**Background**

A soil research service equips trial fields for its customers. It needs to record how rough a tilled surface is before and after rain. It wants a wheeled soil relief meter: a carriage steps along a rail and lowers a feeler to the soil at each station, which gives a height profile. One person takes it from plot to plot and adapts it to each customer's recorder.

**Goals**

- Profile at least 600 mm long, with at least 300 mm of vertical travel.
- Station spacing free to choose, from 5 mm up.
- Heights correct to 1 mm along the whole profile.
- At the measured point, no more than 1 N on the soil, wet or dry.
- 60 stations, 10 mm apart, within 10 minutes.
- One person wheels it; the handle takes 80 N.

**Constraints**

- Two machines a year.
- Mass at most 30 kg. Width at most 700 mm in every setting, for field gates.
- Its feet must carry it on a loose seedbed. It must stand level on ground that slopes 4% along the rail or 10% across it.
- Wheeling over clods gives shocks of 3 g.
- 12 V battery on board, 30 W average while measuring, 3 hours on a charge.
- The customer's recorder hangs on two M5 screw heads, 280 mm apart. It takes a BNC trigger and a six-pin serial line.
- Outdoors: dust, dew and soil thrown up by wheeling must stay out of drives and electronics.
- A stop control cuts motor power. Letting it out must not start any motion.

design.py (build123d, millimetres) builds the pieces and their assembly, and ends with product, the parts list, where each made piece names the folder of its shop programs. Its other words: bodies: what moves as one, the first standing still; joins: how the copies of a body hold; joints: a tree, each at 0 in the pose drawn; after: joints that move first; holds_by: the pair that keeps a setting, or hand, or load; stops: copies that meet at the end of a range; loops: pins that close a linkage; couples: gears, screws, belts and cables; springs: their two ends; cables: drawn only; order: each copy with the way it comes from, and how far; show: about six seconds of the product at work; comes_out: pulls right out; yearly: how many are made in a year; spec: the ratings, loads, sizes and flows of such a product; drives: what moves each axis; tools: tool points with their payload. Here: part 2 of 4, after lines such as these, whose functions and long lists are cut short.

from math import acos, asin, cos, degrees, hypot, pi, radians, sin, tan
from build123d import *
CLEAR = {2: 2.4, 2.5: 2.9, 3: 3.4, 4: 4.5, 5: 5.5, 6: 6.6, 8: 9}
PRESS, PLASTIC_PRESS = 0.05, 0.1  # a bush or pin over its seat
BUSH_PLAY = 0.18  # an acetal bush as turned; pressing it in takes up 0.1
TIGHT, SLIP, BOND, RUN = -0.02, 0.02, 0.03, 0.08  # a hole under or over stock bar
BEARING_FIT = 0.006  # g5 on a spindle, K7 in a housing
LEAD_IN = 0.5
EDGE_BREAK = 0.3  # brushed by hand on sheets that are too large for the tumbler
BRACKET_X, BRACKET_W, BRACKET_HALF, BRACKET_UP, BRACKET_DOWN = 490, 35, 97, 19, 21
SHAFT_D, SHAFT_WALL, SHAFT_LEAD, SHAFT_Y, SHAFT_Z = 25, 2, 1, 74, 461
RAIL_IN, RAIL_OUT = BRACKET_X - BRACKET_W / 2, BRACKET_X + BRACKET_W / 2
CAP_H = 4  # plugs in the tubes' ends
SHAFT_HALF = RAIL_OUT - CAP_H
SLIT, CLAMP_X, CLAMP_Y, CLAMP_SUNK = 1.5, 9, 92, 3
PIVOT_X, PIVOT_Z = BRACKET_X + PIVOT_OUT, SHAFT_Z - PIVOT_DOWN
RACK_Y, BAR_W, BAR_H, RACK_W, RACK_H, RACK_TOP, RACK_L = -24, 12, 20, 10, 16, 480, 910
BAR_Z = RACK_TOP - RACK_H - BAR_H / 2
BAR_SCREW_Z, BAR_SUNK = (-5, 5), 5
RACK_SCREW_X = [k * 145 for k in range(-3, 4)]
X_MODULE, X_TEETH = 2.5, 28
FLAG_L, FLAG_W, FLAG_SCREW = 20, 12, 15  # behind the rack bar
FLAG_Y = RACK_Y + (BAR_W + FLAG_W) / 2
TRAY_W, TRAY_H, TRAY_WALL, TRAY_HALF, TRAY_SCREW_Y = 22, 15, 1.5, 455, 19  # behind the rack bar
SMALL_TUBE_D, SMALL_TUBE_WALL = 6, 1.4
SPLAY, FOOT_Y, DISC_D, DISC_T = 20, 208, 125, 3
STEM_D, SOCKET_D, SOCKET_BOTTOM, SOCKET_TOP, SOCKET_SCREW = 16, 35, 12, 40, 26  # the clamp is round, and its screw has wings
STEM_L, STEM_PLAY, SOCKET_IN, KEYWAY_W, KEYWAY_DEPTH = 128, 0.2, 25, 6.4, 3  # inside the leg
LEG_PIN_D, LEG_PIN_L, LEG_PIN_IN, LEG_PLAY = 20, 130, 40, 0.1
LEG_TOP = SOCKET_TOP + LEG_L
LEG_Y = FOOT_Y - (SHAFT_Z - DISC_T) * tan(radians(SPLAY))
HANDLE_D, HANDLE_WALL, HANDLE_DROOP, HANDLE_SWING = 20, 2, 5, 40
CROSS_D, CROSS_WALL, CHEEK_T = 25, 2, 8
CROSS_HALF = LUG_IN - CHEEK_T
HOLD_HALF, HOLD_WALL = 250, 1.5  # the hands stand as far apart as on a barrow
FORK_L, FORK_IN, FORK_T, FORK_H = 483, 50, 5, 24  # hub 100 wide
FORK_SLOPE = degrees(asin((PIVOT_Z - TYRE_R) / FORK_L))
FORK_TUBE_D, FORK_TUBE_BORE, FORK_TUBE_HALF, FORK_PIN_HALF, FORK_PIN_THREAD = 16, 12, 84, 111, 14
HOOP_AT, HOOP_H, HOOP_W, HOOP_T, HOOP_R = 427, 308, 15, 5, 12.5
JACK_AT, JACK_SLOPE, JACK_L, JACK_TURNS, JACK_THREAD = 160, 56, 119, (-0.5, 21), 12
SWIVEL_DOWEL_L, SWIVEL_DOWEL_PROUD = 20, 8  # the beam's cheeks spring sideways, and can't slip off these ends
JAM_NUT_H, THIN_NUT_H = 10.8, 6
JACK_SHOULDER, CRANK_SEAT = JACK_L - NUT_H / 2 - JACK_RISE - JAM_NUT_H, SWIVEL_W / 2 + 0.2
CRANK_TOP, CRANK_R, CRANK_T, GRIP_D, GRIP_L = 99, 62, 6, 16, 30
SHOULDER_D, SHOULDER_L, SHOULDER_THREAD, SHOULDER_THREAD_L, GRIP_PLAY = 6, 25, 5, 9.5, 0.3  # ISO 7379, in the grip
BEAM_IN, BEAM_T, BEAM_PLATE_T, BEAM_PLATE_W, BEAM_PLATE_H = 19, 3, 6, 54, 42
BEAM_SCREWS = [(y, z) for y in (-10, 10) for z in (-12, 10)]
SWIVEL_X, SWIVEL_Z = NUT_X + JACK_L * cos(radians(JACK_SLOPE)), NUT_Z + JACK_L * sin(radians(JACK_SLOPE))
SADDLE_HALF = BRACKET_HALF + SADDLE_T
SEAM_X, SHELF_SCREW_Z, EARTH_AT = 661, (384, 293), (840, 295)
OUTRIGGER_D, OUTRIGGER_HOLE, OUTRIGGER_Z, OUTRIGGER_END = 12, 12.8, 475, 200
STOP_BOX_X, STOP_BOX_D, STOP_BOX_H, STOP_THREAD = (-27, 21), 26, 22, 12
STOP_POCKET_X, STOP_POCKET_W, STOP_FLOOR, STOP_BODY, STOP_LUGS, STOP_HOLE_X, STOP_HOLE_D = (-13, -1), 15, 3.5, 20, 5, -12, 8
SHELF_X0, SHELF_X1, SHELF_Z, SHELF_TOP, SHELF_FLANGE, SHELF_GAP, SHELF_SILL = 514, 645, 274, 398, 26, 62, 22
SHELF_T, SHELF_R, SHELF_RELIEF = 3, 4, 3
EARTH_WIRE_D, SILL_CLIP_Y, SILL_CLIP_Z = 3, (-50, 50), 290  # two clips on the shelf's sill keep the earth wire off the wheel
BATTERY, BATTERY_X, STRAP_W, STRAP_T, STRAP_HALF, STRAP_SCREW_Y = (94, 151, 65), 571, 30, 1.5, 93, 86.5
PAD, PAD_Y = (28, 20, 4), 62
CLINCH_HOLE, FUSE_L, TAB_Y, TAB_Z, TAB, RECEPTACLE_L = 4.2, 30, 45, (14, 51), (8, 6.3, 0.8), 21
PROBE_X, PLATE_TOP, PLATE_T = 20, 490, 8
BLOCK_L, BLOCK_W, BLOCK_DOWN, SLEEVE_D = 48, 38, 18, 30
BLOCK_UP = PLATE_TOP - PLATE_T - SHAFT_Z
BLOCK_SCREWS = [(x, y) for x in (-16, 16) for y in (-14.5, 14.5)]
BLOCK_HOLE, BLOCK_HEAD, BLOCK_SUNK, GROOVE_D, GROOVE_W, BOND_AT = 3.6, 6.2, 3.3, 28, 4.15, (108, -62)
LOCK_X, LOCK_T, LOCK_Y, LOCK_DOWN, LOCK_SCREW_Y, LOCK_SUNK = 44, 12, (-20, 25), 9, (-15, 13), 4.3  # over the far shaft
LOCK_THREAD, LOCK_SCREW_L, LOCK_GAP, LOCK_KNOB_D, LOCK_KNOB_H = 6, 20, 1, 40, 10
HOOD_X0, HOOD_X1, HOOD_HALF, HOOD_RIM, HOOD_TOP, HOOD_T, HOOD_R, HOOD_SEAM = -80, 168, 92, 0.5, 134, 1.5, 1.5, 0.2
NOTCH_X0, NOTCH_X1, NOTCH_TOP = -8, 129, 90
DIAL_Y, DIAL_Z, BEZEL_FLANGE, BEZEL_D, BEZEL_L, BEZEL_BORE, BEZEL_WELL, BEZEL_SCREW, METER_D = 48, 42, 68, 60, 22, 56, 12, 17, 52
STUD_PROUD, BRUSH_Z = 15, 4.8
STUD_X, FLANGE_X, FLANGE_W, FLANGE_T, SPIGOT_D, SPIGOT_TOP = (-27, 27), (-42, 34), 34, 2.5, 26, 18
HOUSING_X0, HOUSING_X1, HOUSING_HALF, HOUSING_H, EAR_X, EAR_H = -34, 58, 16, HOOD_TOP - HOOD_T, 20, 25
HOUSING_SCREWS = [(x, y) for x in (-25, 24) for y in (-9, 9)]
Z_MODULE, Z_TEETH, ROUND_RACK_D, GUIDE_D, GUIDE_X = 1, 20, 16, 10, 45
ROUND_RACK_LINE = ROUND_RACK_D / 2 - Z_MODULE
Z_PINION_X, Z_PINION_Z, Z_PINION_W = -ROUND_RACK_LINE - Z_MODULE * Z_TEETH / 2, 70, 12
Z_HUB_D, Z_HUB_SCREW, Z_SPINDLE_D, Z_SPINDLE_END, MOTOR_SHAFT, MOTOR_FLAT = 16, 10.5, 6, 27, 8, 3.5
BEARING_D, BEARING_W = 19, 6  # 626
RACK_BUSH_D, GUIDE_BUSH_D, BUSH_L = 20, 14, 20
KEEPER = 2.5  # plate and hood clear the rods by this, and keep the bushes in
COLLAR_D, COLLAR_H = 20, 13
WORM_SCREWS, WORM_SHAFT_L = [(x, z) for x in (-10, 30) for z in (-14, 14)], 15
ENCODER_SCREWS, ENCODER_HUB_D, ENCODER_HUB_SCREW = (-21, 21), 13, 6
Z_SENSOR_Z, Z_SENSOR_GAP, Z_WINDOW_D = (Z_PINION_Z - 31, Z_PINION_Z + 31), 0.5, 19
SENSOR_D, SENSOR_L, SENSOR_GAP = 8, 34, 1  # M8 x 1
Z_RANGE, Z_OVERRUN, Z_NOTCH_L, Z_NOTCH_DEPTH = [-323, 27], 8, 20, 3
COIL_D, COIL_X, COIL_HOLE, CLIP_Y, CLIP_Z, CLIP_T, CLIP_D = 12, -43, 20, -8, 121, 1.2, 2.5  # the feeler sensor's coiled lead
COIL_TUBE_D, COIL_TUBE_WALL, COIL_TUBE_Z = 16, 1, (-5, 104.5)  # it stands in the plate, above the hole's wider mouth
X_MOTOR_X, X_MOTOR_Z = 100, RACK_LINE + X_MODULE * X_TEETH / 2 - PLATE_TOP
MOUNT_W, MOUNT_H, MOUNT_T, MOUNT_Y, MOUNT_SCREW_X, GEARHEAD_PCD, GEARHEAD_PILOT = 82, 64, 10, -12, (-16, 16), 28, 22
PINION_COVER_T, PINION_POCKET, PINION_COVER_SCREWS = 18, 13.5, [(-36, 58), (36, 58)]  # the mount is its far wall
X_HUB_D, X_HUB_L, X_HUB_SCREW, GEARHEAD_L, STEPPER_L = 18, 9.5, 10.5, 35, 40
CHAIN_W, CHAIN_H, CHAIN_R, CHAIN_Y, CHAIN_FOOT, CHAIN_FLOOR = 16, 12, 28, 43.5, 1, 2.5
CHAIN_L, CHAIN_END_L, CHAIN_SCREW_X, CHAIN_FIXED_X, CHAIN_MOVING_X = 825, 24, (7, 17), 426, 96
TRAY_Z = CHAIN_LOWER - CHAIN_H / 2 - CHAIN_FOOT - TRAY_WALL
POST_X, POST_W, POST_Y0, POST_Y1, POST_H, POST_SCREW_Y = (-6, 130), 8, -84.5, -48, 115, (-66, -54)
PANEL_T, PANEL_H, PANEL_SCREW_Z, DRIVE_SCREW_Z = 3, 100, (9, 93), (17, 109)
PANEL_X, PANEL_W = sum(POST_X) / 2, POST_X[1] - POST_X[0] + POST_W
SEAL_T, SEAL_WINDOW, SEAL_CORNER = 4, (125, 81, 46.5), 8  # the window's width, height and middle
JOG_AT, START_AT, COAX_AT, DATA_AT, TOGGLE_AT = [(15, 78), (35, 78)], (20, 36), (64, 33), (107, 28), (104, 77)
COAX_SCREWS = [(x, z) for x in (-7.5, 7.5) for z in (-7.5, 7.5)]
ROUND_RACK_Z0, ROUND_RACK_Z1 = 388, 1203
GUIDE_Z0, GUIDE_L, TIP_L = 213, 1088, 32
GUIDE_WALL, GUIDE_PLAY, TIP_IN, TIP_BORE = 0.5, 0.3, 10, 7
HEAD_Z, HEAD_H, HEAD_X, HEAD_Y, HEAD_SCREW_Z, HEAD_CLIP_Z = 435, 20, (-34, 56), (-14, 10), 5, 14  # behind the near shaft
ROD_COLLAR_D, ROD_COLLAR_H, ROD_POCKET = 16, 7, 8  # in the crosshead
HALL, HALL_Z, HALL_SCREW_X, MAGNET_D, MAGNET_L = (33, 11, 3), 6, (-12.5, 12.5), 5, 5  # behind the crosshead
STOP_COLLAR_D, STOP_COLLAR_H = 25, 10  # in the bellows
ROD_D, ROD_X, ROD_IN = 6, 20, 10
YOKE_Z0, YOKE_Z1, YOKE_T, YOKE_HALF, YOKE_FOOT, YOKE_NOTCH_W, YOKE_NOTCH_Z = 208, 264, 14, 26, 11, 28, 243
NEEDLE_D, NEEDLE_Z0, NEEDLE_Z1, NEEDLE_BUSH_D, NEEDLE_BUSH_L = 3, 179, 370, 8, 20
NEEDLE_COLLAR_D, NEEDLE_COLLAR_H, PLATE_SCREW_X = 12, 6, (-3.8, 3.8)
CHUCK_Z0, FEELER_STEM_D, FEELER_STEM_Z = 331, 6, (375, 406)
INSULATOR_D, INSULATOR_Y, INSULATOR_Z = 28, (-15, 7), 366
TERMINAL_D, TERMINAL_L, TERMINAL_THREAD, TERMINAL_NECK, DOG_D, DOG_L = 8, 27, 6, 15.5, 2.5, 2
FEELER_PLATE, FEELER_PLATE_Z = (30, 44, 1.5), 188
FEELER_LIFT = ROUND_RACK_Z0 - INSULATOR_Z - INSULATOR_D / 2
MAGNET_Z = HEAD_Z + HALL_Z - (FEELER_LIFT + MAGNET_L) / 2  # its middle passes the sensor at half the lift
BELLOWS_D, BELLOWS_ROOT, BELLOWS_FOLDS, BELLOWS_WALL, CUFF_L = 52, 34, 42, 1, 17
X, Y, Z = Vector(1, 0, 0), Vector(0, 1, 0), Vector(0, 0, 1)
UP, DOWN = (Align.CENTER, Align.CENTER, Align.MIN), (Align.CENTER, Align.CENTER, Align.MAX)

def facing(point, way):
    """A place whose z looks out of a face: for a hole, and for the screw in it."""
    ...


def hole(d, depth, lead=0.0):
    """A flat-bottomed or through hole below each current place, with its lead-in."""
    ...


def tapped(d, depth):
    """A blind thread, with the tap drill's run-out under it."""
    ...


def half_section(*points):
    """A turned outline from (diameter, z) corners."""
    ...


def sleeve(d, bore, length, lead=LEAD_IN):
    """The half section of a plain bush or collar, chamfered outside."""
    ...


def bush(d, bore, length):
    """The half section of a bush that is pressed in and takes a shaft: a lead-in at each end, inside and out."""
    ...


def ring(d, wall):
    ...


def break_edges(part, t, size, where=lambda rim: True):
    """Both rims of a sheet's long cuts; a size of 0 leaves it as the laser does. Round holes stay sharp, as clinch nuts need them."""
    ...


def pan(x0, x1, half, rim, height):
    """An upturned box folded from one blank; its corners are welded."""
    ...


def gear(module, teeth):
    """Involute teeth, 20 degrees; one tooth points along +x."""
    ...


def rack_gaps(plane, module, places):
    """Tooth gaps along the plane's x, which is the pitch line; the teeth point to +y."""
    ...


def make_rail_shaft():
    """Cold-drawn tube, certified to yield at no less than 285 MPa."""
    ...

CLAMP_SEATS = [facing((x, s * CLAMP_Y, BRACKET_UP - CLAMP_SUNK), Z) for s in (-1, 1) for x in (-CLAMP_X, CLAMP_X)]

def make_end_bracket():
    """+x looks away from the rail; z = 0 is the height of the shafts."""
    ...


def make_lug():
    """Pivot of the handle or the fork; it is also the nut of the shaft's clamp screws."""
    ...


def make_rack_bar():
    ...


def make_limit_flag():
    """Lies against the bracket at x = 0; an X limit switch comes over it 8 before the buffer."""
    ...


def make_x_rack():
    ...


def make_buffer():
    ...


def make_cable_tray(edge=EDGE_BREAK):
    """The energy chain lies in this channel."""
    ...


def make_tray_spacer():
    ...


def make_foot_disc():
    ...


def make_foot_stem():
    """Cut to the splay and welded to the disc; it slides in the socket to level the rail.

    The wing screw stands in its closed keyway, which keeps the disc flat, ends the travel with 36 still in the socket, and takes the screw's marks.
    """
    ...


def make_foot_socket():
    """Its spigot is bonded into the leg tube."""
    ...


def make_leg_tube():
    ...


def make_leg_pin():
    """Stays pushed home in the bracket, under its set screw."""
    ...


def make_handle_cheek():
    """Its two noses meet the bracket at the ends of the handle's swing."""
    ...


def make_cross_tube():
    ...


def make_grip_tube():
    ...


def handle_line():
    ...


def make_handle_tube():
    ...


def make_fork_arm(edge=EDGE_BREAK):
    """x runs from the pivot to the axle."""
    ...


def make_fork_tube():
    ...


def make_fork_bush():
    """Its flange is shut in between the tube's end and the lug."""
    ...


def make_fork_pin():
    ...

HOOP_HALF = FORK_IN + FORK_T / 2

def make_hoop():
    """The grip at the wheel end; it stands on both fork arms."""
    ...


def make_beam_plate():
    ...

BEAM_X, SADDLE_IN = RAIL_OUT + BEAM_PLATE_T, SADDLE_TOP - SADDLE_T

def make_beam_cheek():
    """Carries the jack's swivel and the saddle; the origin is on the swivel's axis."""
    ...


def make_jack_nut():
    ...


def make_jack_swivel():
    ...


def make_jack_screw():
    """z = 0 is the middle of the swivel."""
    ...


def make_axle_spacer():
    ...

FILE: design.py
def make_coil_cap():
    """The lead passes through it, and is sealed with silicone."""
    d, bore = COIL_TUBE_D - 2 * COIL_TUBE_WALL + PLASTIC_PRESS, CLIP_D + 1
    with BuildPart() as part:
        revolve(half_section((bore, -3), (d - 1, -3), (d, -2.5), (d, 0), (COIL_TUBE_D, 0), (COIL_TUBE_D, 1.5), (bore, 1.5)), Axis.Z)
    return part.part


def make_bearing_block():
    with BuildPart() as part:
        with Locations((0, 0, -BLOCK_DOWN)):
            Box(BLOCK_L, BLOCK_W, BLOCK_UP + BLOCK_DOWN, align=UP)
        with Locations(facing((BLOCK_L / 2, 0, 0), X)):
            hole(SLEEVE_D, BLOCK_L, LEAD_IN)
        with Locations([(x, y, BLOCK_UP) for x, y in BLOCK_SCREWS]):
            tapped(3, 9)
        with Locations((0, 0, BLOCK_UP)):
            hole(4, BLOCK_UP)
    return part.part


def make_block_sleeve():
    """A set screw stands in its groove, so that it can't walk out in frost."""
    with BuildPart() as part:
        revolve(bush(SLEEVE_D + PLASTIC_PRESS, SHAFT_D + BUSH_PLAY, BLOCK_L), Axis.Z)
        extrude(Pos(0, 0, BLOCK_L / 2) * ring(GROOVE_D + 4, 2), GROOVE_W / 2, both=True, mode=Mode.SUBTRACT)
    return part.part


def make_lock_block():
    """Transport lock: its knob presses the far shaft into the two sleeves, 750 N by the fingers, and holds the carriage against 300 N."""
    (y0, y1), notch = LOCK_Y, SHAFT_D + 2
    with BuildPart() as part:
        with BuildSketch(Plane.YZ):
            with Locations((y0, -LOCK_DOWN)):
                Rectangle(y1 - y0, LOCK_DOWN + BLOCK_UP, align=Align.MIN)
            with Locations((0, -notch / 2)):
                SlotCenterToCenter(notch, notch, rotation=90, mode=Mode.SUBTRACT)
        extrude(amount=LOCK_T / 2, both=True)
        with Locations(facing((0, y1, 0), Y)):
            hole(LOCK_THREAD, y1)
        with Locations([(0, y, BLOCK_UP) for y in LOCK_SCREW_Y]):
            tapped(4, 9.5)
    return part.part


WORM_SEATS = [facing((Z_PINION_X + x, 5 - HOUSING_HALF, Z_PINION_Z + z), -Y) for x, z in WORM_SCREWS]


def make_z_housing():
    """Guides the round rack and the rod, and carries the worm gearmotor, pinion, encoder and hood."""
    with BuildPart() as part:
        with BuildSketch(Plane.XZ) as outline:
            Polygon((HOUSING_X0, 0), (HOUSING_X1, 0), (HOUSING_X1, EAR_H), (EAR_X, EAR_H), (EAR_X, HOUSING_H - EAR_H),
                    (HOUSING_X1, HOUSING_H - EAR_H), (HOUSING_X1, HOUSING_H), (HOUSING_X0, HOUSING_H), align=None)
            fillet([v for v in outline.vertices() if v.X == EAR_X], 9)
        extrude(amount=HOUSING_HALF, both=True)
        Hole(ROUND_RACK_D / 2 + 0.5)
        for end, way in ((0, -Z), (HOUSING_H, Z)):
            with Locations(facing((0, 0, end), way)):
                hole(RACK_BUSH_D, BUSH_L, LEAD_IN)
            with Locations(facing((GUIDE_X, 0, end), way)):
                hole(GUIDE_BUSH_D, BUSH_L, LEAD_IN)
                hole(GUIDE_D + 1, EAR_H)
        with Locations(facing((Z_PINION_X, HOUSING_HALF, Z_PINION_Z), Y)):
            hole(24, HOUSING_HALF + Z_PINION_W / 2 + 1)
            hole(16, 2 * HOUSING_HALF)
        with Locations(facing((Z_PINION_X, -HOUSING_HALF, Z_PINION_Z), -Y)):
            hole(BEARING_D - BEARING_FIT, BEARING_W, LEAD_IN)
        with Locations([Pos(0, -5, 0) * seat for seat in WORM_SEATS]):
            CounterBoreHole(CLEAR[4] / 2, 3.75, 5)
        with Locations([facing((Z_PINION_X, -HOUSING_HALF, Z_PINION_Z + z), -Y) for z in ENCODER_SCREWS]):
            tapped(3, 7)
        with Locations([facing((0, HOUSING_HALF, z), Y) for z in Z_SENSOR_Z]):
            hole(SENSOR_D, HOUSING_HALF)
        with Locations([facing((HOUSING_X0, 0, z), -X) for z in Z_SENSOR_Z]):  # they clear the switches' faces, and let a feeler gauge in
            hole(Z_WINDOW_D, Z_WINDOW_D / 2 - HOUSING_X0)
        with Locations(facing((HOUSING_X0, Z_HUB_SCREW, Z_PINION_Z), -X)):  # for the pinion's set screw
            hole(5, Z_PINION_X - HOUSING_X0)
        with Locations(facing((HOUSING_X0, CLIP_Y, CLIP_Z), -X)):
            tapped(3, 8)
        with Locations([facing((x, y, 0), -Z) for x, y in HOUSING_SCREWS], [facing((x, 0, HOUSING_H), Z) for x in STUD_X]):
            tapped(5, 13.5)
    return part.part


def make_rack_bush():
    with BuildPart() as part:
        revolve(bush(RACK_BUSH_D + PLASTIC_PRESS, ROUND_RACK_D + BUSH_PLAY, BUSH_L), Axis.Z)
    return part.part


def make_guide_bush():
    with BuildPart() as part:
        revolve(bush(GUIDE_BUSH_D + PLASTIC_PRESS, GUIDE_D + BUSH_PLAY, BUSH_L), Axis.Z)
    return part.part


def make_guide_collar():
    """The rod's upper bearing; its brush joins the rod to the housing, and so to the carriage's earth screw."""
    d, bore, low = GUIDE_BUSH_D + PRESS, GUIDE_D + RUN + PRESS, -14
    with BuildPart() as part:
        revolve(half_section((bore, low + LEAD_IN), (bore + 2 * LEAD_IN, low), (d - 1, low), (d, low + 0.5), (d, 0), (COLLAR_D, 0), (COLLAR_D, COLLAR_H - 5), (13, COLLAR_H),
                             (bore + 2 * LEAD_IN, COLLAR_H), (bore, COLLAR_H - LEAD_IN)), Axis.Z)
        with Locations(facing((COLLAR_D / 2, 0, BRUSH_Z), X)):
            hole(3, COLLAR_D / 2)
    return part.part


def make_z_pinion():
    """z points to the motor, whose shaft bottoms in it. The spindle slides into the bearing, and the encoder's hub shuts the inner ring in."""
    spindle, seat, half, end = Z_SPINDLE_D - BEARING_FIT, BEARING_W - HOUSING_HALF, Z_PINION_W / 2, HOUSING_HALF - 1
    with BuildPart() as part:
        extrude(gear(Z_MODULE, Z_TEETH), half, both=True)
        revolve(half_section((0, -Z_SPINDLE_END), (spindle - 1, -Z_SPINDLE_END), (spindle, 0.5 - Z_SPINDLE_END), (spindle, seat), (9, seat), (9, 0),
                             (Z_HUB_D, 0), (Z_HUB_D, end), (0, end)), Axis.Z)
        with Locations((0, 0, end)):
            hole(MOTOR_SHAFT + SLIP, end - HOUSING_HALF + WORM_SHAFT_L, LEAD_IN)
        with Locations(facing((-Z_HUB_D / 2, 0, Z_HUB_SCREW), -X)):
            hole(4, Z_HUB_D / 2)
    return part.part


def make_x_pinion():
    """z points to the motor; the hub reaches into the mount."""
    with BuildPart() as part:
        extrude(gear(X_MODULE, X_TEETH), RACK_W / 2, both=True)
        Cylinder(X_HUB_D / 2, RACK_W / 2 + X_HUB_L, align=UP)
        Hole((MOTOR_SHAFT + SLIP) / 2)
        with Locations(facing((-X_HUB_D / 2, 0, X_HUB_SCREW), -X)):
            hole(4, X_HUB_D / 2)
    return part.part


GEARHEAD_SCREWS = [(GEARHEAD_PCD / 2 * cos(radians(a)), GEARHEAD_PCD / 2 * sin(radians(a))) for a in range(45, 360, 90)]


def make_motor_mount():
    with BuildPart() as part:
        Box(MOUNT_W, MOUNT_T, MOUNT_H, align=UP)
        with Locations(facing((0, MOUNT_T / 2, X_MOTOR_Z), Y)):
            hole(GEARHEAD_PILOT + SLIP, 2.5, LEAD_IN)
            hole(X_HUB_D + 2, MOUNT_T)
        with Locations((0, RACK_Y + X_HUB_SCREW - MOUNT_Y, MOUNT_H)):  # for the pinion's set screw
            hole(CLEAR[4], MOUNT_H - X_MOTOR_Z)
        with Locations([facing((x, -MOUNT_T / 2, X_MOTOR_Z + z), -Y) for x, z in GEARHEAD_SCREWS]):
            CounterBoreHole(CLEAR[3] / 2, 3, 3.5)
        with Locations([facing((x, 0, 0), -Z) for x in MOUNT_SCREW_X]):
            tapped(4, 9.5)
        with Locations([facing((x, -MOUNT_T / 2, z), -Y) for x, z in PINION_COVER_SCREWS]):
            tapped(3, 8)
    return part.part


def make_pinion_cover():
    """Parts the X pinion and its slot from the motors and board; y = 0 lies on the motor mount, and crumbs fall out below."""
    with BuildPart() as part:
        with Locations((0, -PINION_COVER_T / 2, 0)):
            Box(MOUNT_W, PINION_COVER_T, MOUNT_H, align=UP)
        with Locations(facing((0, 0, X_MOTOR_Z), Y)):
            hole(X_MODULE * (X_TEETH + 2) + 2, PINION_POCKET)
        with Locations([facing((x, 0, z), Y) for x, z in PINION_COVER_SCREWS]):
            hole(CLEAR[3], PINION_COVER_T)
    return part.part


def make_panel_post():
    with BuildPart() as part:
        with Locations((0, (POST_Y0 + POST_Y1) / 2, 0)):
            Box(POST_W, POST_Y1 - POST_Y0, POST_H, align=UP)
        with Locations([facing((0, POST_Y0, z), -Y) for z in PANEL_SCREW_Z], [facing((0, POST_Y1, z), Y) for z in DRIVE_SCREW_Z]):
            tapped(3, 7.5)
        with Locations([facing((0, y, 0), -Z) for y in POST_SCREW_Y]):
            tapped(4, 9.2)
    return part.part


PANEL_HOLES = [*[(*at, 10.2) for at in JOG_AT], (*START_AT, 16.2), (*COAX_AT, 10.2), (*DATA_AT, 16.2), (*TOGGLE_AT, 6.2)]


def make_window_panel():
    with BuildPart() as part:
        with BuildSketch(Plane.XZ):
            with Locations((PANEL_X, PANEL_H / 2 + 1)):
                Rectangle(PANEL_W, PANEL_H)
            for x, z, d in [*PANEL_HOLES, *[(x, z, CLEAR[3]) for x in POST_X for z in PANEL_SCREW_Z]]:
                with Locations((x, z)):
                    Circle(d / 2, mode=Mode.SUBTRACT)
        extrude(amount=PANEL_T)
    return part.part


def make_panel_seal():
    """Closed-cell EPDM that frames the panel, and closes the gap round the notch; the hood squeezes it by a quarter."""
    w, h, z = SEAL_WINDOW
    with BuildPart() as part:
        with BuildSketch(Plane.XZ):
            with Locations((PANEL_X, (PANEL_H + 1) / 2)):
                Rectangle(PANEL_W, PANEL_H + 1)
            with Locations([(PANEL_X + s * PANEL_W / 2, z) for s in (-1, 1) for z in PANEL_SCREW_Z]):
                RectangleRounded(2 * POST_W, POST_W, 3, mode=Mode.SUBTRACT)
            with Locations((PANEL_X, z)):
                RectangleRounded(w, h, SEAL_CORNER, mode=Mode.SUBTRACT)
        extrude(amount=SEAL_T)
    return part.part


def make_hood(edge=EDGE_BREAK):
    """With its two nuts and the rod's brush off it slides up the rods, and frees both drives and the board."""
    t, side = HOOD_T, HOOD_HALF - HOOD_T / 2
    outside = lambda p: abs(p.Y) > side or not HOOD_X0 + HOOD_SEAM < p.X < HOOD_X1 - HOOD_SEAM
    with BuildPart() as part:
        add(pan(HOOD_X0, HOOD_X1, HOOD_HALF, HOOD_RIM, HOOD_TOP))
        with Locations(((NOTCH_X0 + NOTCH_X1) / 2, -side, 0)):
            Box(NOTCH_X1 - NOTCH_X0, 2 * t, NOTCH_TOP, align=UP, mode=Mode.SUBTRACT)
        for x, d in ((0, ROUND_RACK_D + KEEPER), (GUIDE_X, COLLAR_D + 0.6), *[(x, CLEAR[5]) for x in STUD_X]):
            with Locations((x, 0, HOOD_TOP)):
                hole(d, t)
        with Locations(facing((HOOD_X1, DIAL_Y, DIAL_Z), X)):
            hole(BEZEL_D + 0.2, t)
        # All round the lower edge and the notch; at the welded corner seams, only outside
        break_edges(part, t, edge, lambda rim: rim.bounding_box().max.Z < NOTCH_TOP + t or outside(rim.center()))
    return part.part


def make_dial_bezel():
    """z = 0 lies on the hood's end; it takes a 52 round meter."""
    with BuildPart() as part:
        revolve(half_section((METER_D + 0.2, -BEZEL_L), (BEZEL_D - 1, -BEZEL_L), (BEZEL_D, 0.5 - BEZEL_L), (BEZEL_D, 0), (BEZEL_FLANGE, 0), (BEZEL_FLANGE, 1),
                             (BEZEL_FLANGE - 2, 2), (BEZEL_BORE + 2, 2), (BEZEL_BORE, 1), (BEZEL_BORE, -BEZEL_WELL), (METER_D + 0.2, -BEZEL_WELL)), Axis.Z)
        with Locations(facing((BEZEL_D / 2, 0, -BEZEL_SCREW), X)):
            hole(3, 10)
    return part.part


def make_bellows_flange():
    x0, x1 = FLANGE_X
    with BuildPart() as part:
        with BuildSketch():
            with Locations(((x0 + x1) / 2, 0)):
                RectangleRounded(x1 - x0, FLANGE_W, 12)
        extrude(amount=FLANGE_T)
        Cylinder(SPIGOT_D / 2, SPIGOT_TOP, align=UP)
        Hole(ROUND_RACK_D / 2 + 1)
        with Locations([(x, 0, 0) for x in STUD_X]):
            Hole(CLEAR[5] / 2)
    return part.part


# Probe: z is the height over the floor, x = 0 the rack's axis

Z_GAPS = [PLATE_TOP + Z_PINION_Z + k * pi * Z_MODULE for k in range(-13, 109)]
STEM_BORE = MAGNET_Z + MAGNET_L + FEELER_LIFT + 1.5 - ROUND_RACK_Z0
# Each Z limit switch is held on by the rack's plain far side at 0.5 (it is sure to 1.1 on this steel), and drops out over its notch at 3.5 (it sees 2.4 at most)
Z_NOTCHES = [PLATE_TOP + z - stop + side * (Z_OVERRUN - Z_NOTCH_L / 2) for z, stop, side in zip(Z_SENSOR_Z, Z_RANGE[::-1], (1, -1))]


def make_round_rack():
    with BuildPart() as part:
        with Locations((0, 0, ROUND_RACK_Z0)):
            Cylinder(ROUND_RACK_D / 2, ROUND_RACK_Z1 - ROUND_RACK_Z0, align=UP)
        chamfer(part.edges().filter_by(GeomType.CIRCLE), SHAFT_LEAD)
        extrude(rack_gaps(Plane((-ROUND_RACK_LINE, 0, 0), x_dir=Z, z_dir=-Y), Z_MODULE, Z_GAPS), ROUND_RACK_D, both=True, mode=Mode.SUBTRACT)
        with Locations([(0, ROUND_RACK_D / 2, z) for z in Z_NOTCHES]):
            Box(ROUND_RACK_D, 2 * Z_NOTCH_DEPTH, Z_NOTCH_L, mode=Mode.SUBTRACT)
        with Locations(facing((0, 0, ROUND_RACK_Z0), -Z)):
            hole(FEELER_STEM_D + 0.2, STEM_BORE, LEAD_IN)
    return part.part


def make_guide_rod():
    """Keeps the probe from turning. It only hangs on the crosshead: where it meets the soil first it stands there by its own 1.5 N, and the probe goes on down."""
    with BuildPart() as part:
        extrude(ring(GUIDE_D, GUIDE_WALL), GUIDE_L)
    return part.part


def make_earth_tip():
    """The second electrode, and the rod's lead-in; its flat end presses with 0.03 MPa."""
    spigot = GUIDE_D - 2 * GUIDE_WALL - 0.1
    with BuildPart() as part:
        revolve(half_section((0, -TIP_L), (GUIDE_D - 2, -TIP_L), (GUIDE_D, 1 - TIP_L), (GUIDE_D, 0), (spigot, 0), (spigot, TIP_IN - 0.3), (spigot - 0.6, TIP_IN), (0, TIP_IN)), Axis.Z)
        with Locations((0, 0, TIP_IN)):
            hole(TIP_BORE, TIP_IN + TIP_L - 6)
    return part.part


def make_rod_collar():
    with BuildPart() as part:
        revolve(bush(ROD_COLLAR_D, GUIDE_D + 0.1, ROD_COLLAR_H), Axis.Z)
        with Locations(facing((ROD_COLLAR_D / 2, 0, ROD_COLLAR_H / 2), X)):
            hole(3, ROD_COLLAR_D / 2)
    return part.part


HEAD_BORES = [(-ROD_X, ROD_D), (0, ROUND_RACK_D), (ROD_X, ROD_D)]


def make_crosshead():
    """Clamped on the rack and both fork rods; the guide rod slides through it. It carries the sensor that reads the feeler's lift."""
    (x0, x1), (y0, y1) = HEAD_X, HEAD_Y
    with BuildPart() as part:
        with BuildSketch():
            with Locations(((x0 + x1) / 2, (y0 + y1) / 2)):
                RectangleRounded(x1 - x0, y1 - y0, 3)
        extrude(amount=HEAD_H)
        for x, d in HEAD_BORES:
            with Locations((x, 0, HEAD_H)):
                hole(d + SLIP, HEAD_H, 0.3)
            with Locations(facing((x, y0, HEAD_SCREW_Z), -Y)):
                hole(4, -y0)
        with Locations((GUIDE_X, 0, HEAD_H)):
            CounterBoreHole((GUIDE_D + GUIDE_PLAY) / 2, (ROD_COLLAR_D + 1) / 2, ROD_POCKET)
        with Locations(facing((x1, 0, HEAD_H - ROD_POCKET + ROD_COLLAR_H / 2), X)):  # for the collar's set screw
            hole(CLEAR[4], x1 - GUIDE_X)
        with Locations([facing((x, y1, HALL_Z), Y) for x in HALL_SCREW_X], facing((x0, CLIP_Y, HEAD_CLIP_Z), -X)):
            tapped(3, 8)
    return part.part


def make_stop_collar():
    with BuildPart() as part:
        revolve(sleeve(STOP_COLLAR_D, ROUND_RACK_D + 0.05, STOP_COLLAR_H), Axis.Z)
        with Locations(facing((STOP_COLLAR_D / 2, 0, STOP_COLLAR_H / 2), X)):
            hole(4, STOP_COLLAR_D / 2)
    return part.part


ROD_L = HEAD_Z + HEAD_H - YOKE_Z1 + ROD_IN


def make_fork_rod():
    with BuildPart() as part:
        Cylinder(ROD_D / 2, ROD_L, align=UP)
        chamfer(part.edges().filter_by(GeomType.CIRCLE), LEAD_IN)
    return part.part


def make_probe_fork():
    """Guides the needle close above the soil; it is hard-anodised, so that dew and crumbs can't earth the needle."""
    side = [(YOKE_FOOT, YOKE_Z0), (YOKE_HALF, YOKE_Z1 - ROD_IN - 1), (YOKE_HALF, YOKE_Z1)]
    with BuildPart() as part:
        with BuildSketch(Plane.XZ):
            Polygon(*side, *[(-x, z) for x, z in side[::-1]], align=None)
            with Locations((0, YOKE_Z1)):
                RectangleRounded(YOKE_NOTCH_W, 2 * (YOKE_Z1 - YOKE_NOTCH_Z), 9, mode=Mode.SUBTRACT)
        extrude(amount=YOKE_T / 2, both=True)
        with Locations((0, 0, YOKE_NOTCH_Z)):
            hole(NEEDLE_BUSH_D, YOKE_NOTCH_Z - YOKE_Z0)
        with Locations([(s * ROD_X, 0, YOKE_Z1) for s in (-1, 1)]):
            hole(ROD_D + BOND, ROD_IN + 1)
    return part.part


def make_needle_bush():
    """It stands on its flange, under the feeler's weight."""
    d, bore, low = NEEDLE_BUSH_D + PLASTIC_PRESS, NEEDLE_D + 0.3, -NEEDLE_BUSH_L
    with BuildPart() as part:
        revolve(half_section((bore, low), (d - 1, low), (d, low + 0.5), (d, 0), (10, 0), (10, 2), (bore, 2)), Axis.Z)
    return part.part


def make_needle():
    with BuildPart() as part:
        revolve(half_section((0, 0), (1, 0), (NEEDLE_D, 3), (NEEDLE_D, NEEDLE_Z1 - NEEDLE_Z0), (0, NEEDLE_Z1 - NEEDLE_Z0)), Axis.Z)
    return part.part


def make_needle_collar():
    """The feeler hangs on one by its own weight, under half a newton; the other carries the plate."""
    with BuildPart() as part:
        revolve(sleeve(NEEDLE_COLLAR_D, NEEDLE_D + BOND, NEEDLE_COLLAR_H, 0.3), Axis.Z)
        with Locations(facing((0, NEEDLE_COLLAR_D / 2, NEEDLE_COLLAR_H / 2), Y)):
            hole(3, NEEDLE_COLLAR_D / 2)
        with Locations([(x, 0, 0) for x in PLATE_SCREW_X]):
            Hole(1)
    return part.part


def make_needle_chuck():
    """The terminal's dog point passes through its wall, and pins it in the insulator."""
    with BuildPart() as part:
        extrude(ring(SMALL_TUBE_D, SMALL_TUBE_WALL), NEEDLE_Z1 - CHUCK_Z0)
        with Locations(facing((0, -SMALL_TUBE_D / 2, INSULATOR_Z - CHUCK_Z0), -Y)):
            hole(DOG_D + 0.3, SMALL_TUBE_D / 2)
    return part.part


def make_feeler_stem():
    """Knurled and pressed into the insulator below, sliding in the rack's end above; its neck carries the magnet clear of the bore."""
    d, guide, top = FEELER_STEM_D, FEELER_STEM_Z[1] - FEELER_STEM_Z[0], MAGNET_Z - FEELER_STEM_Z[0]
    with BuildPart() as part:
        revolve(half_section((0, 0), (d - 2 * LEAD_IN, 0), (d, LEAD_IN), (d, guide - LEAD_IN), (MAGNET_D, guide), (MAGNET_D, top), (0, top)), Axis.Z)
    return part.part


def make_insulator():
    """Parts the needle from the slide, and its rim meets a fork rod before the terminal can. Its z points to the terminal, and y is up."""
    r = INSULATOR_D / 2
    with BuildPart() as part:
        with Locations((0, 0, -INSULATOR_Y[1])):
            Cylinder(r, INSULATOR_Y[1] - INSULATOR_Y[0], align=UP)
        chamfer(part.edges().filter_by(GeomType.CIRCLE), 1)
        with Locations(facing((0, r, 0), Y)):
            hole(FEELER_STEM_D - PLASTIC_PRESS, INSULATOR_Z + r - FEELER_STEM_Z[0])
        with Locations(facing((0, -r, 0), -Y)):
            hole(SMALL_TUBE_D - PLASTIC_PRESS, NEEDLE_Z1 - INSULATOR_Z + r)
        with Locations((0, 0, -INSULATOR_Y[0])):
            tapped(TERMINAL_THREAD, -INSULATOR_Y[0] - 2.5)
    return part.part


def make_terminal():
    """Its dog point clamps the needle and makes the contact; the lead's 4 mm plug goes into its end."""
    d, neck, end = TERMINAL_THREAD, TERMINAL_NECK, TERMINAL_NECK + TERMINAL_L
    with BuildPart() as part:
        revolve(half_section((0, 0), (DOG_D, 0), (DOG_D, DOG_L), (d - 1.4, DOG_L), (d, DOG_L + 0.7), (d, neck), (TERMINAL_D - 1, neck), (TERMINAL_D - 1, end - 9),
                             (TERMINAL_D + 1, end - 8), (TERMINAL_D + 1, end - 1), (TERMINAL_D - 1, end), (0, end)), Axis.Z)
        with Locations((0, 0, end)):
            hole(4, 14)
    return part.part


def make_feeler_plate():
    """Keeps the needle from sinking into loose soil; a clod that meets it lifts the feeler as the point does."""
    with BuildPart() as part:
        with BuildSketch():
            RectangleRounded(*FEELER_PLATE[:2], 2)
        extrude(amount=FEELER_PLATE[2])
        Hole((NEEDLE_D + 0.2) / 2)
        with Locations([(x, 0, 0) for x in PLATE_SCREW_X]):
            Hole(CLEAR[2] / 2)
    return part.part


# Bought units


BELLOWS_Z = PLATE_TOP + HOOD_TOP + FLANGE_T
BELLOWS_L = ROUND_RACK_Z1 - 1 - BELLOWS_Z


def make_bellows():
    """It breathes through two holes under its lowest fold."""
    step, w = (BELLOWS_L - 2 * CUFF_L - 6) / (2 * BELLOWS_FOLDS), 2 * BELLOWS_WALL
    folds = [(BELLOWS_D if k % 2 else BELLOWS_ROOT, CUFF_L + 3 + k * step) for k in range(2 * BELLOWS_FOLDS + 1)]
    outside = [(SPIGOT_D + 4, 0), (SPIGOT_D + 4, CUFF_L), *folds, (ROUND_RACK_D + 4, BELLOWS_L - CUFF_L),
               (ROUND_RACK_D + 4, BELLOWS_L - 2), (ROUND_RACK_D + 6.4, BELLOWS_L - 2), (ROUND_RACK_D + 6.4, BELLOWS_L)]
    inside = [(SPIGOT_D - 0.4, 0), (SPIGOT_D - 0.4, CUFF_L), *[(d - 2 * w, z) for d, z in folds], (ROUND_RACK_D - 0.4, BELLOWS_L - CUFF_L), (ROUND_RACK_D - 0.4, BELLOWS_L)]
    with BuildPart() as part:
        revolve(half_section(*outside, *inside[::-1]), Axis.Z)
        with Locations([facing((x, BELLOWS_D / 2, CUFF_L + 3 + step / 2), Y) for x in (-4, 4)]):
            hole(4, BELLOWS_D / 4)
    return part.part


def make_clip(cuff):
    """Drawn tight, 0.2 into the rubber."""
    with BuildPart() as part:
        extrude(ring(cuff + 0.8, 0.6), 6)
    return part.part


def motor_shaft(length, inside):
    with BuildPart() as part:
        with Locations((0, 0, -inside)):
            Cylinder(MOTOR_SHAFT / 2, length + inside, align=UP)
        chamfer(part.edges().sort_by(Axis.Z)[-1], LEAD_IN)
        with Locations((-MOTOR_FLAT, 0, 2)):
            Box(2, MOTOR_SHAFT, length, align=(Align.MAX, Align.CENTER, Align.MIN), mode=Mode.SUBTRACT)
    return part.part


def make_worm_motor():
    """Worm gearmotor, 58 x 40 x 36 with a 31 motor; the flange is z = 0."""
    with BuildPart() as part:
        with BuildSketch():
            with Locations((10, 0)):
                RectangleRounded(58, 40, 4)
        extrude(amount=-36)
        with Locations(facing((39, 0, -18), X)):
            Cylinder(15.5, 57, align=UP)
            Cylinder(6, 60, align=UP)
        hole(MOTOR_SHAFT + 0.1, 20)
        with Locations(WORM_SCREWS):
            hole(4, 10)
    return part.part


def make_stepper():
    """NEMA 17 stepper with a 36 planetary gearhead; the flange is z = 0."""
    with BuildPart() as part:
        with BuildSketch(Plane.XY.offset(-GEARHEAD_L)) as outline:
            Rectangle(42, 42)
            chamfer(outline.vertices(), 4)
        extrude(amount=-STEPPER_L)
        Cylinder(18, GEARHEAD_L, align=DOWN)
        Cylinder(GEARHEAD_PILOT / 2, 2, align=UP)
        Hole(MOTOR_SHAFT / 2 + 0.05, 20)
        with Locations(GEARHEAD_SCREWS):
            hole(3, 7)
    return part.part


def make_encoder():
    with BuildPart() as part:
        with BuildSketch():
            SlotCenterToCenter(2 * ENCODER_SCREWS[1], 9, rotation=90)
        extrude(amount=3)
        Cylinder(16, 14, align=UP)
        Hole(ENCODER_HUB_D / 2 + 0.1, 12)
        with Locations(facing((-16, 0, ENCODER_HUB_SCREW), -X)):
            hole(CLEAR[3], 16)
        with Locations([(0, y, 0) for y in ENCODER_SCREWS]):
            Hole(CLEAR[3] / 2)
    return part.part


def make_encoder_hub():
    with BuildPart() as part:
        revolve(Pos(0, 0, 1) * sleeve(ENCODER_HUB_D, Z_SPINDLE_D + 0.04, 10), Axis.Z)
        extrude(ring(9, (9 - Z_SPINDLE_D - 0.04) / 2), 1)
        with Locations(facing((-ENCODER_HUB_D / 2, 0, ENCODER_HUB_SCREW), -X)):
            hole(3, ENCODER_HUB_D / 2)
    return part.part

def make_sensor():
    """The sensing face is z = 0."""
    with BuildPart() as part:
        Cylinder(SENSOR_D / 2, SENSOR_L, align=UP)
    return part.part


def make_meter():
    with BuildPart() as part:
        revolve(half_section((0, -25), (METER_D, -25), (METER_D, 0), (55, 0), (55, 3), (51, 3), (51, 2), (6, 2), (6, 4), (0, 4)), Axis.Z)
        with Locations((0, 0, 2)):
            with PolarLocations(21, 13, -120, 260):
                Box(5, 0.8, 0.8, mode=Mode.SUBTRACT)
            Box(19, 1.2, 1, align=(Align.MIN, Align.CENTER, Align.MIN))
    return part.part


def make_battery():
    """Its tabs face the saddle's open end, away from the wheel, where a hand plugs them in."""
    with BuildPart() as part:
        Box(*BATTERY, align=UP)
        with Locations([(-BATTERY[0] / 2, TAB_Y, z) for z in TAB_Z]):
            Box(*TAB, align=(Align.MAX, Align.CENTER, Align.CENTER))
    return part.part


def make_receptacle():
    """x = 0 lies on the battery."""
    with BuildPart() as part:
        Box(RECEPTACLE_L, 9, 5, align=(Align.MAX, Align.CENTER, Align.CENTER))
        Box(TAB[0], TAB[1], TAB[2] - PRESS, align=(Align.MAX, Align.CENTER, Align.CENTER), mode=Mode.SUBTRACT)
    return part.part


def make_battery_pad():
    """As it sits: the strap squeezes it by a third."""
    with BuildPart() as part:
        Box(*PAD, align=UP)
    return part.part


def panel_part(thread, behind, *front):
    """A part that a nut holds in a panel: its neck below z = 0, and (diameter, z) corners in front."""
    with BuildPart() as part:
        revolve(half_section((0, -behind), (thread, -behind), (thread, 0), *front), Axis.Z)
    return part.part


def make_stop_button():
    with BuildPart() as part:
        add(panel_part(STOP_THREAD, STOP_BODY, (18, 0), (18, 6), (14, 9), (0, 9)))
        with Locations([(x, 0, -STOP_BODY) for x in (-2.5, 2.5)]):
            Box(0.5, 2.8, STOP_LUGS, align=DOWN)
    return part.part


def make_stop_bushing():
    with BuildPart() as part:
        revolve(half_section((4, -5), (STOP_HOLE_D + PLASTIC_PRESS, -5), (STOP_HOLE_D + PLASTIC_PRESS, 0), (11, 0), (10, 3), (4, 3)), Axis.Z)
    return part.part


def make_hall_sensor():
    with BuildPart() as part:
        Box(*HALL, align=UP)
        with Locations([(x, 0, 0) for x in HALL_SCREW_X]):
            Hole(CLEAR[3] / 2)
    return part.part


def make_lead_clip(d=CLIP_D):
    """A P-clip: its screw is on z, and its loop runs along y."""
    r = d / 2 + CLIP_T
    with BuildPart() as part:
        with BuildSketch(Plane.XZ):
            with Locations((-4, 0)):
                Rectangle(4 - CLIP_Y, CLIP_T, align=Align.MIN)
            with Locations((-CLIP_Y, r)):
                Circle(r)
                Circle(d / 2, mode=Mode.SUBTRACT)
        extrude(amount=4, both=True)
        Hole(CLEAR[3] / 2)
    return part.part


def make_rod_brush():
    """z = 0 lies on the collar; the sprung tip touches the rod."""
    tip = (GUIDE_D - COLLAR_D) / 2
    with BuildPart() as part:
        revolve(half_section((0, tip), (1.5, tip), (1.5, tip + 1), (3, tip + 1), (3, 0), (5, 0), (5, 4), (0, 4)), Axis.Z)
    return part.part


def make_chain_end():
    """The links begin at x = 0; the cable is tied to the comb at the other end."""
    with BuildPart() as part:
        Box(CHAIN_END_L, CHAIN_W, CHAIN_FOOT + CHAIN_H, align=(Align.MIN, Align.CENTER, Align.MIN))
        with Locations((0, 0, CHAIN_FLOOR)):
            Box(CHAIN_END_L, 10, CHAIN_H, align=(Align.MIN, Align.CENTER, Align.MIN), mode=Mode.SUBTRACT)
        with Locations([(CHAIN_END_L, y, CHAIN_FLOOR) for y in (-3, 3)]):
            Box(8, 3, 1.5, align=(Align.MIN, Align.CENTER, Align.MAX))
        with Locations([(x, 0, 0) for x in CHAIN_SCREW_X]):
            Hole(CLEAR[3] / 2)
    return part.part


def make_toggle():
    with BuildPart() as part:
        with Locations((0, 0, -PANEL_T)):
            Box(13, 8, 13, align=DOWN)
        revolve(half_section((0, -PANEL_T), (6, -PANEL_T), (6, 5), (2.6, 5), (3.4, 14), (0, 15)), Axis.Z)
    return part.part


def make_start_button():
    with BuildPart() as part:
        Cylinder(8, 19, align=DOWN)
        Box(24, 22, 6, align=UP)
        with Locations((0, 0, 6)):
            Box(16, 16, 6, mode=Mode.SUBTRACT)
    return part.part


def make_start_cap():
    with BuildPart() as part:
        Box(16, 16, 4, align=UP)
    return part.part


def make_coax_socket():
    with BuildPart() as part:
        Cylinder(5, 14, align=DOWN)
        Box(21, 21, 2, align=UP)
        Cylinder(4.8, 14, align=UP)
        with Locations((0, 0, 14)):
            hole(8, 8)
        with Locations([(x, y, 2) for x, y in COAX_SCREWS]):
            Hole(1.3, 1)
    return part.part


def make_data_insert():
    with BuildPart() as part:
        Cylinder((14 + PRESS) / 2, 8, align=UP)
        with Locations((0, 0, 8)):
            with PolarLocations(4, 6):
                hole(1.2, 5)
    return part.part


def make_gland():
    with BuildPart() as part:
        with BuildSketch():
            RegularPolygon(7.5, 6, major_radius=False)
        extrude(amount=3.5)
        revolve(half_section((6.5, -8), (12, -8), (12, 5.5), (16.7, 5.5), (16.7, 17), (12, 22), (6.5, 22)), Axis.Z)
    return part.part


def make_tube_cap(d, wall, head=CAP_H):
    with BuildPart() as part:
        revolve(half_section((0, -10), (d - 2 * wall + 0.1, -10), (d - 2 * wall + 0.1, 0), (d, 0), (d - head, head), (0, head)), Axis.Z)
    return part.part


# Standard parts

HEAD = {2: 3.8, 3: 5.5, 4: 7, 5: 8.5, 6: 10}
KEY = {2: 1.5, 3: 2.5, 4: 3, 5: 4, 6: 5, 8: 6}
FLATS = {3: 5.5, 5: 8, 6: 10, 8: 13, 10: 16, 12: 18, 16: 24}


def screw(outline, key, top):
    with BuildPart() as part:
        revolve(half_section(*outline), Axis.Z)
        with BuildSketch(Plane.XY.offset(top)):
            RegularPolygon(key / 2, 6, major_radius=False)
        extrude(amount=-key / 2, mode=Mode.SUBTRACT)
    return part.part


def cap_screw(d, length):
    return screw([(0, -length), (d, -length), (d, 0), (HEAD[d], 0), (HEAD[d], d), (0, d)], KEY[d], d)


def button_screw(d, length):
    return screw([(0, -length), (d, -length), (d, 0), (1.9 * d, 0), (1.75 * d, 0.22 * d), (0.85 * d, 0.55 * d), (0, 0.55 * d)], 0.62 * d, 0.55 * d)


def flat_screw(d, length):
    return screw([(0, -length), (d, -length), (d, -0.62 * d), (2.24 * d, 0), (0, 0)], 0.62 * d, 0)


def set_screw(d, length):
    return screw([(0, -length), (0.77 * d, -length), (d, 0.12 * d - length), (d, 0), (0, 0)], d / 2, 0)


def shoulder_screw():
    d, top = SHOULDER_THREAD, SHOULDER_L + 4.5
    return screw([(0, -SHOULDER_THREAD_L), (d, -SHOULDER_THREAD_L), (d, 0), (SHOULDER_D, 0), (SHOULDER_D, SHOULDER_L), (10, SHOULDER_L), (10, top), (0, top)], 3, top)


def wing_screw(d, length):
    with BuildPart() as part:
        revolve(half_section((0, -length), (d - 1.2, -length), (d, 0.6 - length), (d, 0), (11, 0), (9, 5), (0, 5)), Axis.Z)
        with BuildSketch(Plane.XZ) as wings:
            Polygon((-5, 0), (5, 0), (13, 2), (13, 9), (-13, 9), (-13, 2), align=None)
            fillet(wings.vertices().group_by(Axis.Y)[-1], 3)
        extrude(amount=2, both=True)
    return part.part


def thumb_screw(d, length):
    with BuildPart() as part:
        revolve(half_section((0, -length), (d - 2, -length), (d - 2, 1.5 - length), (d, 1.5 - length), (d, 0), (LOCK_KNOB_D, 0), (LOCK_KNOB_D, LOCK_KNOB_H), (0, LOCK_KNOB_H)), Axis.Z)
    return part.part


def hex_spacer(length):
    with BuildPart() as part:
        with BuildSketch():
            RegularPolygon(FLATS[3] / 2, 6, major_radius=False)
        extrude(amount=length)
        Cylinder(1.5, 6, align=DOWN)
        with Locations((0, 0, length)):
            hole(3, 8)
    return part.part


def nut(d, height):
    with BuildPart() as part:
        with BuildSketch():
            RegularPolygon(FLATS[d] / 2, 6, major_radius=False)
        extrude(amount=height)
        Hole(d / 2)
    return part.part


def wing_nut():
    with BuildPart() as part:
        Cone(8, 6.4, 10.4, align=UP)
        with BuildSketch(Plane.XZ):
            Polygon((5, 3), (15, 9.6), (20, 18.4), (13.6, 20.8), (5, 10), align=None)
            mirror(about=Plane.YZ)
        extrude(amount=1.6, both=True)
        Hole(4)
    return part.part


def plain(d, bore, z0, z1):
    """A washer, pin, stud, standoff or bearing ring."""
    with BuildPart() as part:
        revolve(half_section((bore, z0), (d, z0), (d, z1), (bore, z1)), Axis.Z)
    return part.part


def clinch_nut():
    with BuildPart() as part:
        revolve(half_section((3, -0.9), (CLINCH_HOLE, -0.9), (CLINCH_HOLE, 0), (6.3, 0), (6.3, 1.5), (3, 1.5)), Axis.Z)
    return part.part


# Where the groups stand

SIDES = (-1, 1)
ENDS = [Pos(-BRACKET_X, 0, SHAFT_Z) * Rot(0, 0, 180), Pos(BRACKET_X, 0, SHAFT_Z)]
FEET = [(x * BRACKET_X, y) for x in SIDES for y in SIDES]
LEGS = [Pos(x, y * FOOT_Y, DISC_T) * Rot(0, 0, 90 - 90 * y) * Rot(SPLAY, 0, 0) for x, y in FEET]
HANDLE = Pos(-PIVOT_X, 0, PIVOT_Z)
GRIP = HANDLE * Location(Plane(handle_line() @ 1, x_dir=-(handle_line() % 1), z_dir=(handle_line() % 1).cross(-Y)))
FORK = Pos(PIVOT_X, 0, PIVOT_Z) * Rot(0, FORK_SLOPE, 0)
HUB = FORK * Pos(FORK_L, 0, 0)
JACK = Pos(SWIVEL_X, 0, SWIVEL_Z) * Rot(0, 90 - JACK_SLOPE, 0)
JACK_WAY = Z.rotate(Axis.Y, 90 - JACK_SLOPE)
CARRIAGE, PROBE = Pos(PROBE_X, 0, PLATE_TOP), Pos(PROBE_X, 0, 0)


def frontal(x, y, z):
    return Location(Plane((x, y, z), x_dir=X, z_dir=-Y))


def on_panel(x, z):
    return CARRIAGE * frontal(x, POST_Y0 - PANEL_T, z)


def behind_panel(x, z):
    return CARRIAGE * facing((x, POST_Y0, z), Y)


Z_PINION = CARRIAGE * Location(Plane((Z_PINION_X, 0, Z_PINION_Z), x_dir=X, z_dir=Y))
WORM_MOTOR = CARRIAGE * frontal(Z_PINION_X, HOUSING_HALF, Z_PINION_Z)
ENCODER = CARRIAGE * frontal(Z_PINION_X, -HOUSING_HALF, Z_PINION_Z)
STEPPER = CARRIAGE * Location(Plane((X_MOTOR_X, MOUNT_Y + MOUNT_T / 2, X_MOTOR_Z), x_dir=-Z, z_dir=-Y))
X_PINION = CARRIAGE * Location(Plane((X_MOTOR_X, RACK_Y, X_MOTOR_Z), x_dir=-Z, z_dir=Y))
BEZEL = CARRIAGE * Location(Plane((HOOD_X1, DIAL_Y, DIAL_Z), x_dir=-Z, z_dir=X))
INSULATOR = PROBE * frontal(0, 0, INSULATOR_Z)
NEEDLE_COLLARS = [PROBE * Pos(0, 0, z) for z in (YOKE_NOTCH_Z + 2, FEELER_PLATE_Z + FEELER_PLATE[2])]
SHELF_TOP_FACE = SHELF_Z + SHELF_T
STOP_BOX = Pos(SEAM_X, OUTRIGGER_END, OUTRIGGER_Z)
LOCK = CARRIAGE * Pos(LOCK_X, SHAFT_Y, SHAFT_Z - PLATE_TOP)
CRANK_PIN = JACK * Pos(CRANK_R, 0, CRANK_TOP + CRANK_T)
CHAIN_ENDS = [Pos(CHAIN_FIXED_X, CHAIN_Y, TRAY_Z + TRAY_WALL), CARRIAGE * Pos(CHAIN_MOVING_X, CHAIN_Y, -PLATE_T) * Rot(180, 0, 0)]
HALL_PLACE = PROBE * Location(Plane((0, HEAD_Y[1], HEAD_Z + HALL_Z), x_dir=X, z_dir=Y))
CLIPS = [body * Location(Plane((x, CLIP_Y, z), x_dir=Y, z_dir=-X)) for body, x, z in ((PROBE, HEAD_X[0], HEAD_Z + HEAD_CLIP_Z), (CARRIAGE, HOUSING_X0, CLIP_Z))]
SILL_CLIPS = [Location(Plane((SHELF_X1 + SHELF_T, y, SILL_CLIP_Z), x_dir=-Z, z_dir=X)) for y in SILL_CLIP_Y]

if __name__ == "__main__":
    shaft, bracket, lug, buffer = make_rail_shaft(), make_end_bracket(), make_lug(), make_buffer()
    disc, stem, socket, leg_tube, leg_pin = make_foot_disc(), make_foot_stem(), make_foot_socket(), make_leg_tube(), make_leg_pin()
    handle_cheek, shaft_cap, tube_cap = make_handle_cheek(), make_tube_cap(SHAFT_D, SHAFT_WALL), make_tube_cap(CROSS_D, HOLD_WALL)
    chain_end, lead_clip, sill_clip, receptacle = make_chain_end(), make_lead_clip(), make_lead_clip(EARTH_WIRE_D), make_receptacle()
    fork_arm, fork_bush, beam_cheek, spacer = make_fork_arm(), make_fork_bush(), make_beam_cheek(), make_axle_spacer()
    block, block_sleeve, rack_bush, post, fork_rod = make_bearing_block(), make_block_sleeve(), make_rack_bush(), make_panel_post(), make_fork_rod()
    flag, tray_spacer, pad, needle_collar = make_limit_flag(), make_tray_spacer(), make_battery_pad(), make_needle_collar()
    sensor, toggle, gland, clinch = make_sensor(), make_toggle(), make_gland(), clinch_nut()
    jog_button = panel_part(10, 16, (14, 0), (14, 5), (12, 6), (12, 11), (9, 12), (0, 12))
    assembly = Compound(children=[
        *[Pos(0, s * SHAFT_Y, SHAFT_Z) * shaft for s in SIDES],  # Rail shaft
        *[facing((s * SHAFT_HALF, y * SHAFT_Y, SHAFT_Z), s * X) * shaft_cap for y in SIDES for s in SIDES],  # Shaft cap
        *[end * bracket for end in ENDS],  # End bracket
        *[end * Pos(0, s * CLAMP_Y, 0) * lug for end in ENDS for s in SIDES],  # Lug
        *[end * seat * cap_screw(4, 45) for end in ENDS for seat in CLAMP_SEATS],  # Clamp screw
        *[facing((s * RAIL_IN, SHAFT_Y, SHAFT_Z), -s * X) * buffer for s in SIDES],  # Buffer
        Pos(0, RACK_Y, BAR_Z) * make_rack_bar(),  # Rack bar-1
        Pos(0, RACK_Y, RACK_TOP - RACK_H) * make_x_rack(),  # X rack-1
        *[facing((x, RACK_Y, BAR_Z - BAR_H / 2), -Z) * cap_screw(4, 25) for x in RACK_SCREW_X],  # Rack screw
        *[facing((s * (RAIL_OUT - BAR_SUNK), RACK_Y, BAR_Z + z), s * X) * cap_screw(4, 40) for s in SIDES for z in BAR_SCREW_Z],  # Bar screw
        *[Pos(s * RAIL_IN, FLAG_Y, BAR_Z) * Rot(0, 0, 90 - 90 * s) * flag for s in SIDES],  # Limit flag
        *[facing((s * (RAIL_IN - FLAG_SCREW), FLAG_Y + FLAG_W / 2, BAR_Z), Y) * cap_screw(4, 20) for s in SIDES],  # Flag screw
        Pos(0, 0, TRAY_Z) * make_cable_tray(),  # Cable tray-1
        *[Pos(s * BRACKET_X, TRAY_SCREW_Y, TRAY_Z + TRAY_WALL) * tray_spacer for s in SIDES],  # Tray spacer
        *[facing((s * BRACKET_X, TRAY_SCREW_Y, TRAY_Z), -Z) * cap_screw(3, 40) for s in SIDES],  # Tray screw
        *[end * chain_end for end in CHAIN_ENDS],  # Chain end
        *[end * Pos(x, 0, CHAIN_FLOOR) * button_screw(3, 8) for end in CHAIN_ENDS for x in CHAIN_SCREW_X],  # Chain screw
        *[CHAIN_ENDS[0] * facing((x, 0, -TRAY_WALL), -Z) * nut(3, 2.4) for x in CHAIN_SCREW_X],  # Chain nut
        *[Pos(x, y * FOOT_Y, 0) * disc for x, y in FEET],  # Foot disc
        *[leg * stem for leg in LEGS],  # Foot stem
        *[leg * socket for leg in LEGS],  # Foot socket
        *[leg * facing((KEYWAY_DEPTH - STEM_D / 2 - 16, 0, SOCKET_SCREW), -X) * wing_screw(6, 16) for leg in LEGS],  # Foot screw
        *[leg * Pos(0, 0, SOCKET_TOP) * leg_tube for leg in LEGS],  # Leg tube
        *[leg * Pos(0, 0, LEG_TOP - LEG_PIN_IN) * leg_pin for leg in LEGS],  # Leg pin
        *[facing((x - x / BRACKET_X * ((LEG_PIN_D - LEG_PLAY) / 2 + 8), y * LEG_Y, SHAFT_Z), -x * X) * set_screw(8, 8) for x, y in FEET],  # Leg screw
        *[HANDLE * Pos(0, s * (CROSS_HALF + CHEEK_T / 2), 0) * handle_cheek for s in SIDES],  # Handle cheek
        HANDLE * Rot(0, 180 - HANDLE_DROOP, 0) * make_cross_tube(),  # Cross tube-1
        GRIP * make_grip_tube(),  # Grip tube-1
        HANDLE * make_handle_tube(),  # Handle tube-1
        *[GRIP * facing((0, s * HOLD_HALF, 0), s * Y) * tube_cap for s in SIDES],  # Tube cap
        *[HANDLE * facing((0, s * (CROSS_HALF + 30), 0), s * Y) * plain(8, 0, -30, 0) for s in SIDES],  # Handle stud
        *[HANDLE * facing((0, s * BRACKET_HALF, 0), s * Y) * wing_nut() for s in SIDES],  # Wing nut
        Pos(RAIL_OUT, 0, SHAFT_Z) * make_beam_plate(),  # Beam plate-1
        *[Pos(SWIVEL_X, s * (BEAM_IN + BEAM_T / 2), SWIVEL_Z) * beam_cheek for s in SIDES],  # Beam cheek
        *[facing((BEAM_X, y, SHAFT_Z + z), X) * cap_screw(6, 16) for y, z in BEAM_SCREWS],  # Beam screw
        *[FORK * Pos(0, s * HOOP_HALF, 0) * fork_arm for s in SIDES],  # Fork arm
        FORK * make_fork_tube(),  # Fork tube-1
        *[FORK * facing((0, s * FORK_TUBE_HALF, 0), s * Y) * fork_bush for s in SIDES],  # Fork bush
        FORK * Pos(HOOP_AT, 0, FORK_H / 2) * make_hoop(),  # Hoop-1
        frontal(PIVOT_X, 0, PIVOT_Z) * make_fork_pin(),  # Fork pin-1
        *[facing((PIVOT_X, s * SADDLE_HALF, PIVOT_Z), s * Y) * nut(8, 9.2) for s in SIDES],  # Pin nut
        JACK * Pos(0, 0, -JACK_L) * make_jack_nut(),  # Jack nut-1
        *[JACK * facing((0, s * (FORK_IN + FORK_T), -JACK_L), -s * Y) * plain(6, 0, 0, 16) for s in SIDES],  # Nut dowel
        JACK * make_jack_swivel(),  # Jack swivel-1
        *[JACK * facing((0, s * (BEAM_IN + BEAM_T + SWIVEL_DOWEL_PROUD), 0), -s * Y) * plain(6, 0, 0, SWIVEL_DOWEL_L) for s in SIDES],  # Swivel dowel
        JACK * make_jack_screw(),  # Jack screw-1
        JACK * facing((0, 0, -JACK_SHOULDER), -Z) * nut(12, JAM_NUT_H),  # Jack jam nut-1
